**Three-valve hydraulic manifold for industrial power units**

**Who needs it and why**
- Builders of industrial power units run three actuators from one pump and tank. Loose pipework between the valves takes long to fit, and it leaks.
- We need one manifold that carries three directional valves. Each valve can draw from the pump, whatever the others do.

**Must fit**
- Valves: ISO 4401-05-04 (NG10), upright, at 127 mm centres, held by 1/4-20 UNC bolt kits that need 15 mm of full thread. Each valve lifts with up to 12 kN.
- Brackets: mounting faces 336.6 mm apart, with the valves centred between them within 0.5 mm. Each bracket has two 5/16-18 UNC screws, 60.3 mm apart in height and 81 mm behind the valve faces.
- Pump line from the right and tank line from the left, with 37° flare nuts, 1-1/16-12. Some units need them reversed.
- Six actuator hoses leave upwards: SAE J1926 size 8.
- A size 6 point for a pressure gauge, closed at delivery.

**Targets**
- 207 bar working pressure, 310 bar proof.
- 50 l/min of mineral oil, −10 to 70 °C.
- 8 kg at most, without valves and hoses.
- Room: 100 mm deep and 110 mm high, without valves and hoses.
- Every hose, line and gauge opening identified for the fitter.
- Blue, to match the power unit; indoors, in oil mist.

**Business**
- 400 a year.
- Works cost of $250 at most, complete and tested.
- Processes and suppliers are open.

## Design

**What the oil asks for**

Three valves share a pump line and a tank line, and each has two lines of its own to an actuator. That makes eight separate oil spaces: P, T, three A and three B. I size them all for 207 bar at work and 310 at proof.

I could put each valve on its own subplate and pipe them together. That needs six joints and some tees for P and T alone, which is the pipework we are asked to remove. A stack of three sections with tie rods is tidier, but it has two joints with P and T seals in each. With a 24 mm seal, P alone pushes a joint apart with 31 × 452 = 14 kN at proof. Stacking pays when the number of valves varies, and here it is always three. I choose one solid bar with drilled passages.

**Which bar**

The bar is 336.6 mm long, because it fits between the brackets. Each end needs a P and a T port of size 12, so that the lines can change sides. Their spot faces are 41.3 across, and two of them, one above the other, take 82.6. An 80 mm square bar is too small for that, and it stops short of the bracket screws, 81 behind the valve faces. The room would allow 100 square, but in aluminium that weighs 9.1 kg solid. Drilling removes about 1 kg and the fittings add 0.65, so it misses the 8 kg limit. A 90 mm extruded bar, finished to 88.9 square, fits between the two. It weighs 7.2 kg solid.

Ductile iron would stand more pressure cycles, but the same drilled bar would weigh over 15 kg. I take aluminium 6061-T6.

**Getting eight passages past each other**

The valve standard fixes where the holes lie. With the lower screws 28.6 above the underside, the hole heights are T 31.8, A 45.3, P 55.6 and B 65.9. A and B lie exactly one above the other.

If the two galleries lie side by side at mid height, the front one cuts across the A drilling. If I drop them both below A, then P can't reach its gallery without an extra drilling and a plug. So I stack them at mid depth, T at 22.4 and P at 66.5. Each is 19 across, which leaves 25.1 between them. The 11.1 A drilling passes through that gap with 6.1 of metal to P and 7.8 to T.

This also settles the work ports. B would run into the P gallery if it went further back, so it stops early and meets a riser from the front port, 17.5 behind the valve face. A can't use a front riser, since that would cut through B. It runs to the back and meets a riser behind P, 17.5 from the rear face. The risers are 14 across. Every passage is a straight hole, square to a face, and none needs a construction plug. That saves drilling, plugs and possible leaks, which the cost target rewards.

The drillings meet their galleries off centre: P by 10.9, T by 9.4. Raising the valve pattern would help P and hurt T by the same amount. Moving the galleries together doesn't help much either, as the end spot faces are only 2.8 apart. I estimate P's opening into its gallery at 133 mm², against 97 for the drilling, so it shouldn't throttle; a flow test must confirm it.

At 50 l/min the oil moves at 833,000 / 284 = 2.9 m/s in a gallery and 8.6 m/s in an 11.1 hole. The standard allows 11.2 there. A much larger gallery isn't possible, because the gauge port drops straight into P between stations 2 and 3. It has 12.9 of metal for its thread, and the port standard asks for 12.7.

**Walls and threads under pressure**

The thinnest wall between two oil spaces is 4.7, from the P drilling to the lower corner of the B riser. With proof pressure in the riser, the mean stress there is about 31 × 14 / (2 × 4.7) = 46 MPa. The end ports are worse. The O-ring cone is 29.2 across and leaves 7.8 to the underside or top, so 31 × 29.2 / (2 × 7.8) = 58 MPa. The bar yields at about 240, but the sharp edges where holes cross will see several times the mean.

An end plug is pushed out with 20.7 × 670 mm² = 13.9 kN. About 8.8 of full thread is engaged; counting three quarters of it as metal, the aluminium shears at 25 MPa. Tightening to 120 N m gives about 22 kN of preload, which raises the shear to about 40 MPa. The preload is barely above the 20.8 kN at proof, and friction can scatter it by more, so a seated shoulder isn't shown; the preload must be measured and the torque reset to suit.

Each valve screw carries 3 kN of the lift. At 12 to 15 N m it is preloaded to 9 to 12 kN. Over 15 of engaged thread, that shears the aluminium at up to 53 MPa. I tap 16 of full thread.

**Cutting the bar, and what I buy**

At 400 a year, a casting would need a pattern and cores, and a pore could join two passages. Sawn extruded bar needs no tooling. The back and underside stay as extruded; only the front and top lose 1.1, which serves the cost target.

The galleries are gun drilled from end to end, located on the back and underside. The 6.1 wall leaves room for the drill to wander. The rest takes four set-ups on a machining centre: front, top and both ends. Crossing holes come before the taps, so that no drill runs through a finished thread. Each port's face, cone and thread are cut in one set-up, to keep the seat square to the thread. Tool marks on the cone must run round it, because a lengthwise scratch leaks past the O-ring. The front set-up also engraves 1/4-20 UNC in both gaps between the valve pads, 0.4 deep, so that it still reads under the paint.

The fittings are bought to SAE J514 in zinc-plated steel, rated at 345 bar: two straight adapters from O-ring boss to flare, two size 12 plugs and one size 6 plug. Making 400 sets of these ourselves would only add cost. All four end ports are alike, so adapters and plugs change places with a spanner. The O-rings are nitrile, which suits mineral oil at these temperatures and costs less than fluorocarbon.

**Closing, testing and painting**

The crossings are deburred, and the body is washed and blown through. The gauge plug goes in first, then the end plugs at upper left and lower right, then the adapters at upper right and lower left. Each has its O-ring oiled on its neck. The valve faces are blanked and every oil space is proofed separately, which also shows any leak between neighbours.

Paint comes last, so that none gets under a shoulder. The valve pads are masked 70 wide, from 10 above the underside to the top edge. Port seats, flare ends and underside stay bare too. A letter is to be printed 27 from each port's axis, clear of the spot faces.

**Against the brief**

- Valve pattern and 127 centres: met. The middle valve is 0.1 off centre between the brackets, of 0.5 allowed.
- Valve threads, 15 mm: met, 15.7 below the countersink.
- Valve lift, 12 kN: met by calculation, with 9 kN or more of preload a screw against 3.
- Supply to every valve: met, each P drilling opens into the one P gallery, if no spool joins P to T; the buyer must confirm that.
- Brackets: met, 336.6 between faces, screws 60.3 apart and 81 back.
- Hoses, gauge point and reversible lines: met by six size 8 ports, a plugged size 6 and four like size 12 ports.
- 207 bar working, 310 proof: not yet shown. The mean stress is 58 MPa at proof against 240, but the peaks at the crossings must be worked out before release; to be tested on every piece.
- 50 l/min: passages sized for it; pressure loss to be tested.
- −10 to 70 °C: nitrile suits the range; sealing in the cold is to be tested.
- 8 kg: met, 6.7 kg nominal and about 6.9 from the volumes.
- Room: met, 88.9 deep and 97.4 high over the gauge plug.
- Openings identified: not yet, the letters aren't in the model and must be added.
- Blue finish: painted, but the buyer must confirm the shade, and the paint is to be tested in oil mist.
- $250: not costed; it must be priced before release. Extruded faces left alone, straight drillings without plugs, and bought fittings serve it.

Some weak spots stay open. At station 1 the P drilling notches one side of the last 1.45 of the left port's full thread. A spot face 0.1 deep instead of 1.6 would just clear it, and isn't in the model yet. The notch starts 2.45 beyond the stud's tip, so it carries no load, but it must be deburred. The gauge thread has only 0.2 to spare; the gallery's height must be held that closely, or the gallery made smaller. The valve holes take inch screws only, and an M6 screw would hold badly. A valve could then lift off under pressure, so the thread size is engraved beside every valve face. A mark can't stop a wrong screw, so the buyer must be asked whether inch kits can ship with the manifold. One more weak spot holds up the release. Fatigue at the crossings is untested, and aluminium will show it sooner than iron. A crack can spray oil at 207 bar, so sample bars must first outlast the pressure cycles of a power unit's life. The bar that the model shows hasn't yet passed that fatigue test.

design.py (build123d, millimetres) builds the pieces and their assembly, and ends with product, the parts list, where each made piece names the folder of its shop programs. Its other words: bodies: what moves as one, the first standing still; order: each copy with the way it comes from, and how far; hosted: borne by the machine named in part_of; part_of: the larger machine; yearly: how many are made in a year; spec: the ratings, loads, sizes and flows of such a product.

FILE: design.py
"""Three-station hydraulic bar manifold, size 05, parallel circuit."""
from math import ceil, cos, radians, tan
from types import SimpleNamespace

from build123d import *


# Bar; its origin is the lower left corner of the pad face
LENGTH = 336.6
SIDE = 88.9
EDGE_BREAK = 0.3
DRILL_POINT = 140

# Valve pads, ISO 4401-05-04 (NG10, D05), flush with the front: along the bar and up from screw F1
STATIONS = 3
STATION_PITCH = 127
F1_X, F1_Z = 18.4, 28.6
PAD_ALONG, PAD_UP = 46, 54
PAD_SCREWS = [(0, 0), (0, PAD_UP), (PAD_ALONG, PAD_UP), (PAD_ALONG, 0)]
PAD_HOLES = {"P": (6.3, 27), "B": (21.4, 37.3), "A": (21.4, 16.7), "T": (32.5, 3.2)}
PAD_HOLE_D = 11.1
BARE_WIDTH, BARE_FROM_Z = 70, 10  # each pad stays free of paint, about its screws and up to the top edge
STATION_X = [F1_X + i * STATION_PITCH for i in range(STATIONS)]

# A thread's depth is that of its full form; past it lie the tap's lead and room under the tap, in pitches
TAP_LEAD, TAP_ROOM = 3, 1.5

# Tapped holes: 1/4-20 UNC for the valves' inch bolt kits, 5/16-18 UNC for mounting
VALVE_SCREW = SimpleNamespace(d=6.35, pitch=25.4 / 20, depth=16, drill=5.1, sink=7)
MOUNT_SCREW = SimpleNamespace(d=7.94, pitch=25.4 / 18, depth=16, drill=6.55, sink=9)
MOUNT_FROM_BACK, MOUNT_FROM_EDGE = 7.9, 14.3
MOUNTS = [(SIDE - MOUNT_FROM_BACK, z) for z in (MOUNT_FROM_EDGE, SIDE - MOUNT_FROM_EDGE)]

# SAE J1926 ports, stud ends and O-rings: 1-1/16-12 UN, 3/4-16 UNF, 9/16-18 UNF;
SAE12 = SimpleNamespace(d=26.99, pitch=25.4 / 12, depth=19, drill=24.9,
                        seat=29.2, seat_depth=3.3, seat_angle=15, spot=41.3, spot_depth=1.6,
                        stud=15.1, neck=23.8, neck_width=3.2, hexagon=31.75, ring=23.47, cord=2.95)
SAE8 = SimpleNamespace(d=19.05, pitch=25.4 / 16, depth=14.3, drill=17.5,
                       seat=20.65, seat_depth=2.5, seat_angle=15, spot=30.2, spot_depth=0.8)
SAE6 = SimpleNamespace(d=14.29, pitch=25.4 / 18, depth=14.4, drill=12.9,
                       seat=15.7, seat_depth=2.5, seat_angle=12, spot=0, spot_depth=0,
                       stud=9.9, neck=12.2, neck_width=2.4, hexagon=17.46, ring=11.89, cord=1.98)
SEAT_BREAK = 0.1  # edge of the cone, over which the O-ring enters

# Galleries and ports
GALLERY_D = 19
GALLERY_Y = SIDE / 2
T_Z = 22.4
P_Z = SIDE - T_Z
WORK_FROM_EDGE = 17.5
WORK_Y = {"B": WORK_FROM_EDGE, "A": SIDE - WORK_FROM_EDGE}
GAUGE_X = 248
MARK_OFFSET = 27  # from a port's axis to its letter

# Thread size of the valve screws, engraved in the front midway between the pads
THREAD_MARK = "1/4-20 UNC"
THREAD_MARK_SIZE, THREAD_MARK_DEPTH = 7, 0.4
THREAD_MARKS = [(x + (PAD_ALONG + STATION_PITCH) / 2, SIDE / 2) for x in STATION_X[:-1]]

# Mouths of the tapped holes, z outward
ENDS = ((0, (0, -90, 0)), (LENGTH, (0, 90, 0)))
END_PORTS = [Location((x, GALLERY_Y, z), outward) for x, outward in ENDS for z in (P_Z, T_Z)]
MOUNT_HOLES = [Location((x, y, z), outward) for x, outward in ENDS for y, z in MOUNTS]
PADS = [Location((x, 0, F1_Z), (90, 0, 0)) for x in STATION_X]
WORK_PORTS = {name: [Pos(x + PAD_HOLES[name][0], y, SIDE) for x in STATION_X] for name, y in WORK_Y.items()}

# Each pad drilling and riser keeps its full diameter a little past the axis of the one it meets
OVERRUN = 4
RISER_D = 14
PAD_DEPTH = {name: y + OVERRUN for name, y in {"P": GALLERY_Y, "T": GALLERY_Y, **WORK_Y}.items()}
RISER_DEPTH = {name: SIDE - F1_Z - PAD_HOLES[name][1] + OVERRUN for name in WORK_Y}

# Bought SAE J514 fittings; their origin is on the shoulder, the stud points to -z
ADAPTER_HEAD = 13.2
END_PLUG_HEAD = 13
GAUGE_PLUG_HEAD = 8.5
HEAD_CHAMFER_ANGLE = 15
SHOULDER = 1.08  # face that bears on the aluminium, in widths across flats
THREAD_LEAD = 0.7  # chamfer at a thread's start, in pitches
RING_SEAT = 0.42  # middle of the O-ring under the shoulder, in cords

# 37 degree flare end, SAE J514 size 12, with the same thread as the stud
FLARE_LENGTH = 21.9
FLARE_ANGLE = 37
FLARE_TIP_D = 16.9
FLARE_NOSE_D = 23.8
FLARE_NOSE = 8
FLARE_RELIEF = 3
ADAPTER_BORE = 15.5
ADAPTER_TIP = ADAPTER_HEAD + FLARE_LENGTH

# Seats of the fittings, z outward, each turned to where its hexagon comes tight
LEFT_X, RIGHT_X = SAE12.spot_depth, LENGTH - SAE12.spot_depth
P_INLET = Location((RIGHT_X, GALLERY_Y, P_Z), (0, 90, 20))
T_OUTLET = Location((LEFT_X, GALLERY_Y, T_Z), (0, -90, 25))
P_BLANK = Location((LEFT_X, GALLERY_Y, P_Z), (0, -90, 42))
T_BLANK = Location((RIGHT_X, GALLERY_Y, T_Z), (0, 90, -3))
END_SEATS = (P_INLET, T_OUTLET, P_BLANK, T_BLANK)
GAUGE = Location((GAUGE_X, GALLERY_Y, SIDE), (0, 0, 12))


def turned(outline):
    """A solid of revolution about z from (radius, z) corners."""
    with BuildPart() as solid:
        with BuildSketch(Plane.XZ):
            with BuildLine():
                Polyline(outline, close=True)
            make_face()
        revolve(axis=Axis.Z)
    return solid.part


def point_length(d):
    return d / 2 / tan(radians(DRILL_POINT / 2))


def seat_foot(port):
    """Radius at which a port's O-ring cone meets its 45 degree chamfer."""
    return port.seat / 2 - port.seat_depth * tan(radians(port.seat_angle))


def drilling(d, depth):
    return turned([(0, 0), (d / 2, 0), (d / 2, -depth), (0, -depth - point_length(d))])


def tap_depth(hole):
    return round(hole.depth + TAP_LEAD * hole.pitch, 1)


def drill_depth(hole):
    return ceil(tap_depth(hole) + TAP_ROOM * hole.pitch)


def thread_and_core(hole):
    """Outline from the end of a thread's run-out to the point of its tap drill."""
    tapped, drilled = tap_depth(hole), drill_depth(hole)
    return [(hole.d / 2, -tapped), (hole.drill / 2, -tapped), (hole.drill / 2, -drilled),
            (0, -drilled - point_length(hole.drill))]


def tapped_hole(screw):
    return turned([(0, 0), (screw.sink / 2, 0), (screw.d / 2, (screw.d - screw.sink) / 2), *thread_and_core(screw)])


def port_cavity(port):
    """Spot face, O-ring cone, chamfer and thread, down from the bar's face."""
    foot = seat_foot(port)
    lead = SEAT_BREAK / (1 - tan(radians(port.seat_angle)))
    mouth = port.seat / 2 + SEAT_BREAK
    seat = [(mouth, 0), (mouth - lead, -lead), (foot, -port.seat_depth), (port.d / 2, port.d / 2 - foot - port.seat_depth)]
    spot = [(port.spot / 2, 0), (port.spot / 2, -port.spot_depth)] if port.spot else []
    return turned([(0, 0), *spot, *[(r, z - port.spot_depth) for r, z in seat + thread_and_core(port)]])


def make_body():
    with BuildPart() as body:
        Box(LENGTH, SIDE, SIDE, align=Align.MIN)
        chamfer(body.edges(), EDGE_BREAK)

        # Pressure and tank galleries
        with BuildSketch(Plane.YZ):
            with Locations((GALLERY_Y, P_Z), (GALLERY_Y, T_Z)):
                Circle(GALLERY_D / 2)
        extrude(amount=LENGTH, mode=Mode.SUBTRACT)

        # P and T ports and mounting holes in both ends
        with Locations(END_PORTS):
            add(port_cavity(SAE12), mode=Mode.SUBTRACT)
        with Locations(MOUNT_HOLES):
            add(tapped_hole(MOUNT_SCREW), mode=Mode.SUBTRACT)

        # Valve pads
        with Locations(PADS):
            with Locations(PAD_SCREWS):
                add(tapped_hole(VALVE_SCREW), mode=Mode.SUBTRACT)
            for name, place in PAD_HOLES.items():
                with Locations(place):
                    add(drilling(PAD_HOLE_D, PAD_DEPTH[name]), mode=Mode.SUBTRACT)

        # Work ports, with risers down to the pads' A and B drillings
        for name, ports in WORK_PORTS.items():
            with Locations(ports):
                add(port_cavity(SAE8), mode=Mode.SUBTRACT)
                add(drilling(RISER_D, RISER_DEPTH[name]), mode=Mode.SUBTRACT)

        # Gauge port, tapped right through into the pressure gallery
        with Locations(GAUGE.position):
            add(port_cavity(SAE6), mode=Mode.SUBTRACT)

        # Thread size beside the valve pads
        with BuildSketch(Plane.XZ):
            with Locations(THREAD_MARKS):
                Text(THREAD_MARK, THREAD_MARK_SIZE, font_style=FontStyle.BOLD)
        extrude(amount=-THREAD_MARK_DEPTH, mode=Mode.SUBTRACT)
    return body.part


def stud_outline(port):
    """From the tip of a stud end over its thread and O-ring neck to the shoulder."""
    r, neck, lead = port.d / 2, port.neck / 2, THREAD_LEAD * port.pitch
    return [(r - lead, -port.stud), (r, lead - port.stud), (r, neck - r - port.neck_width),
            (neck, -port.neck_width), (neck, 0)]


def flare_outline():
    """From the tip of the flare cone over nose, thread and relief to the hexagon."""
    r, nose, tip = SAE12.d / 2, FLARE_NOSE_D / 2, FLARE_TIP_D / 2
    cone, thread_start = (nose - tip) / tan(radians(FLARE_ANGLE)), FLARE_LENGTH - FLARE_NOSE
    return [(tip, FLARE_LENGTH), (nose, FLARE_LENGTH - cone), (nose, thread_start), (r, thread_start - r + nose),
            (r, FLARE_RELIEF + r - nose), (nose, FLARE_RELIEF), (nose, 0)]


def head_chamfer(port, face=1):
    """Radius of a hexagon's corners, and how far their chamfer drops from a face of so many widths."""
    corner = port.hexagon / 2 / cos(radians(30))
    return corner, (corner - face * port.hexagon / 2) * tan(radians(HEAD_CHAMFER_ANGLE))


def hexagon_plug(port, head):
    corner, _ = head_chamfer(port)
    with BuildPart() as plug:
        with BuildSketch():
            RegularPolygon(corner, 6)
        extrude(amount=head)
        for z, face, inward in ((0, SHOULDER, 1), (head, 1, -1)):
            _, drop = head_chamfer(port, face)
            add(turned([(face * port.hexagon / 2, z), (corner, z), (corner, z + inward * drop)]), mode=Mode.SUBTRACT)
        add(turned([(0, -port.stud), *stud_outline(port), (0, 0)]))
    return plug.part


def make_end_plug():
    return hexagon_plug(SAE12, END_PLUG_HEAD)


def make_gauge_plug():
    return hexagon_plug(SAE6, GAUGE_PLUG_HEAD)


def make_adapter():
    with BuildPart() as adapter:
        add(hexagon_plug(SAE12, ADAPTER_HEAD))
        with Locations((0, 0, ADAPTER_HEAD)):
            add(turned([(0, FLARE_LENGTH), *flare_outline(), (0, 0)]))
        Hole(ADAPTER_BORE / 2)
    return adapter.part


def make_o_ring(port):
    with BuildPart() as ring:
        Torus((port.ring + port.cord) / 2, port.cord / 2)
    return ring.part


if __name__ == "__main__":
    adapter, end_plug, end_ring = make_adapter(), make_end_plug(), make_o_ring(SAE12)
    assembly = Compound(children=[
        Location() * make_body(),  # Body-1
        *[seat * adapter for seat in (P_INLET, T_OUTLET)],  # Adapter
        *[seat * end_plug for seat in (P_BLANK, T_BLANK)],  # End plug
        GAUGE * make_gauge_plug(),  # Gauge plug-1
        *[seat * Pos(Z=-RING_SEAT * SAE12.cord) * end_ring for seat in END_SEATS],  # End O-ring
        GAUGE * Pos(Z=-RING_SEAT * SAE6.cord) * make_o_ring(SAE6),  # Gauge O-ring-1
    ])


def male_thread(port, start, end):
    return {"male": True, "d": port.d, "pitch": port.pitch, "from": [0, 0, start], "to": [0, 0, end]}


def stud_thread(port):
    return male_thread(port, -port.stud, -port.neck_width)


def female_threads(hole, mouths, start=0):
    return [{"male": False, "d": hole.d, "pitch": hole.pitch,
             "from": (mouth * Pos(Z=-start)).position, "to": (mouth * Pos(Z=-hole.depth)).position} for mouth in mouths]


def mates(copy, name, faces):
    return [[copy, name, face.position, Plane(face).z_dir] for face in faces]


def screw_in(fitting, ring, seat):
    # The fitting comes with its O-ring on the neck and is screwed home; as straight moves
    outward = Plane(seat).z_dir
    return [{"group": fitting, "steps": [{"put": [fitting]}, {"put": [ring], "from": -outward, "travel": 20}]},
            {"put": ["@" + fitting], "from": outward, "travel": 25}]


def oil_paths(x):
    """Supply, both work lines and return of the station at x."""
    pad = {name: [x + along, 1, F1_Z + up] for name, (along, up) in PAD_HOLES.items()}
    work = {name: [pad[name][0], y, SIDE - 2] for name, y in WORK_Y.items()}
    inlet, outlet = [(seat * Pos(Z=ADAPTER_TIP - 1)).position for seat in (P_INLET, T_OUTLET)]
    paths = [(inlet, pad["P"]), (pad["A"], work["A"]), (work["B"], pad["B"]), (pad["T"], outlet)]
    return [{"of": "mineral oil", "bar": WORKING_BAR, "in": a, "out": b, "bore": 10} for a, b in paths]


WORKING_BAR, PROOF_BAR = 207, 310
BLUE = "#2d7aa0 paint"
ALUMINIUM = "aluminium 6061-T6"
STEEL = "free-cutting steel 11SMnPb30"
WORK_SEATS = [port * Pos(Z=-SAE8.spot_depth) for ports in WORK_PORTS.values() for port in ports]
product = {
    "name": "Three-station hydraulic valve manifold",
    "yearly": 400,
    "part_of": "hydraulic power unit",
    "pieces": {
        # The assembled bar is painted, over plug heads and adapter hexagons; pads, sealing seats, flare ends
        # and underside stay bare; one outside finish a piece
        "Body": {"folder": "body", "material": ALUMINIUM, "finish": BLUE, "inside": "aluminium",
                 "threads": [*female_threads(SAE12, END_SEATS, SAE12.seat_depth),
                             *female_threads(SAE8, WORK_SEATS, SAE8.seat_depth),
                             *female_threads(SAE6, [GAUGE], SAE6.seat_depth),
                             *female_threads(VALVE_SCREW, [pad * Pos(*place) for pad in PADS for place in PAD_SCREWS]),
                             *female_threads(MOUNT_SCREW, MOUNT_HOLES)]},
        "Adapter": {"bought": "SAE J514 straight thread connector 6400-12-12, zinc-plated steel, 345 bar",
                    "material": STEEL, "finish": "zinc steel", "grams": 160,
                    "hosted": True,  # the flare end's thread goes into a hose nut of the power unit
                    "threads": [stud_thread(SAE12),
                                male_thread(SAE12, ADAPTER_TIP - FLARE_NOSE, ADAPTER_HEAD + FLARE_RELIEF)]},
        "End plug": {"bought": "SAE J514 hexagon port plug 6408-12, zinc-plated steel, 345 bar",
                     "material": STEEL, "finish": BLUE, "grams": 150, "threads": [stud_thread(SAE12)]},
        "Gauge plug": {"bought": "SAE J514 hexagon port plug 6408-06, zinc-plated steel, 345 bar",
                       "material": STEEL, "finish": BLUE, "grams": 30, "threads": [stud_thread(SAE6)]},
        # Squeezed by a fifth when fitted; drawn free
        "End O-ring": {"bought": f"ORING {SAE12.ring}x{SAE12.cord}", "material": "rubber NBR 90 Shore A",
                       "standard": "AS568-912"},
        "Gauge O-ring": {"bought": f"ORING {SAE6.ring}x{SAE6.cord}", "material": "rubber NBR 90 Shore A",
                         "standard": "AS568-906"},
    },
    "bodies": {"manifold": ["Body-1"]},
    # It stands on its underside; in use its end holes are bolted to the machine's brackets
    "order": [{"put": ["Body-1"]},
              *screw_in("Gauge plug-1", "Gauge O-ring-1", GAUGE),
              *screw_in("End plug-1", "End O-ring-3", P_BLANK),
              *screw_in("End plug-2", "End O-ring-4", T_BLANK),
              *screw_in("Adapter-1", "End O-ring-1", P_INLET),
              *screw_in("Adapter-2", "End O-ring-2", T_OUTLET)],
    "spec": {
        "size": [RIGHT_X - LEFT_X + 2 * ADAPTER_TIP, SIDE, SIDE + GAUGE_PLUG_HEAD],
        "grams": 6670,
        "mates": [*mates("Body-1", "NG10 subplate", [pad * Pos(PAD_ALONG / 2, PAD_UP / 2) for pad in PADS]),
                  *mates("Body-1", "SAE J1926-1 port 3/4-16", WORK_SEATS),
                  *mates("Adapter-1", "SAE J514 flare 1-1/16-12", [P_INLET * Pos(Z=ADAPTER_TIP)]),
                  *mates("Adapter-2", "SAE J514 flare 1-1/16-12", [T_OUTLET * Pos(Z=ADAPTER_TIP)]),
                  ["Body-1", "1/4-20"],  # the pads take inch bolt kits (NFPA D05), not M6
                  ["Body-1", "5/16-18"]],
        "loads": [{"in": copy, "bar": WORKING_BAR} for copy in ("Body-1", "Adapter-1", "Adapter-2")],
        "flows": [path for x in STATION_X for path in oil_paths(x)],
    },
}
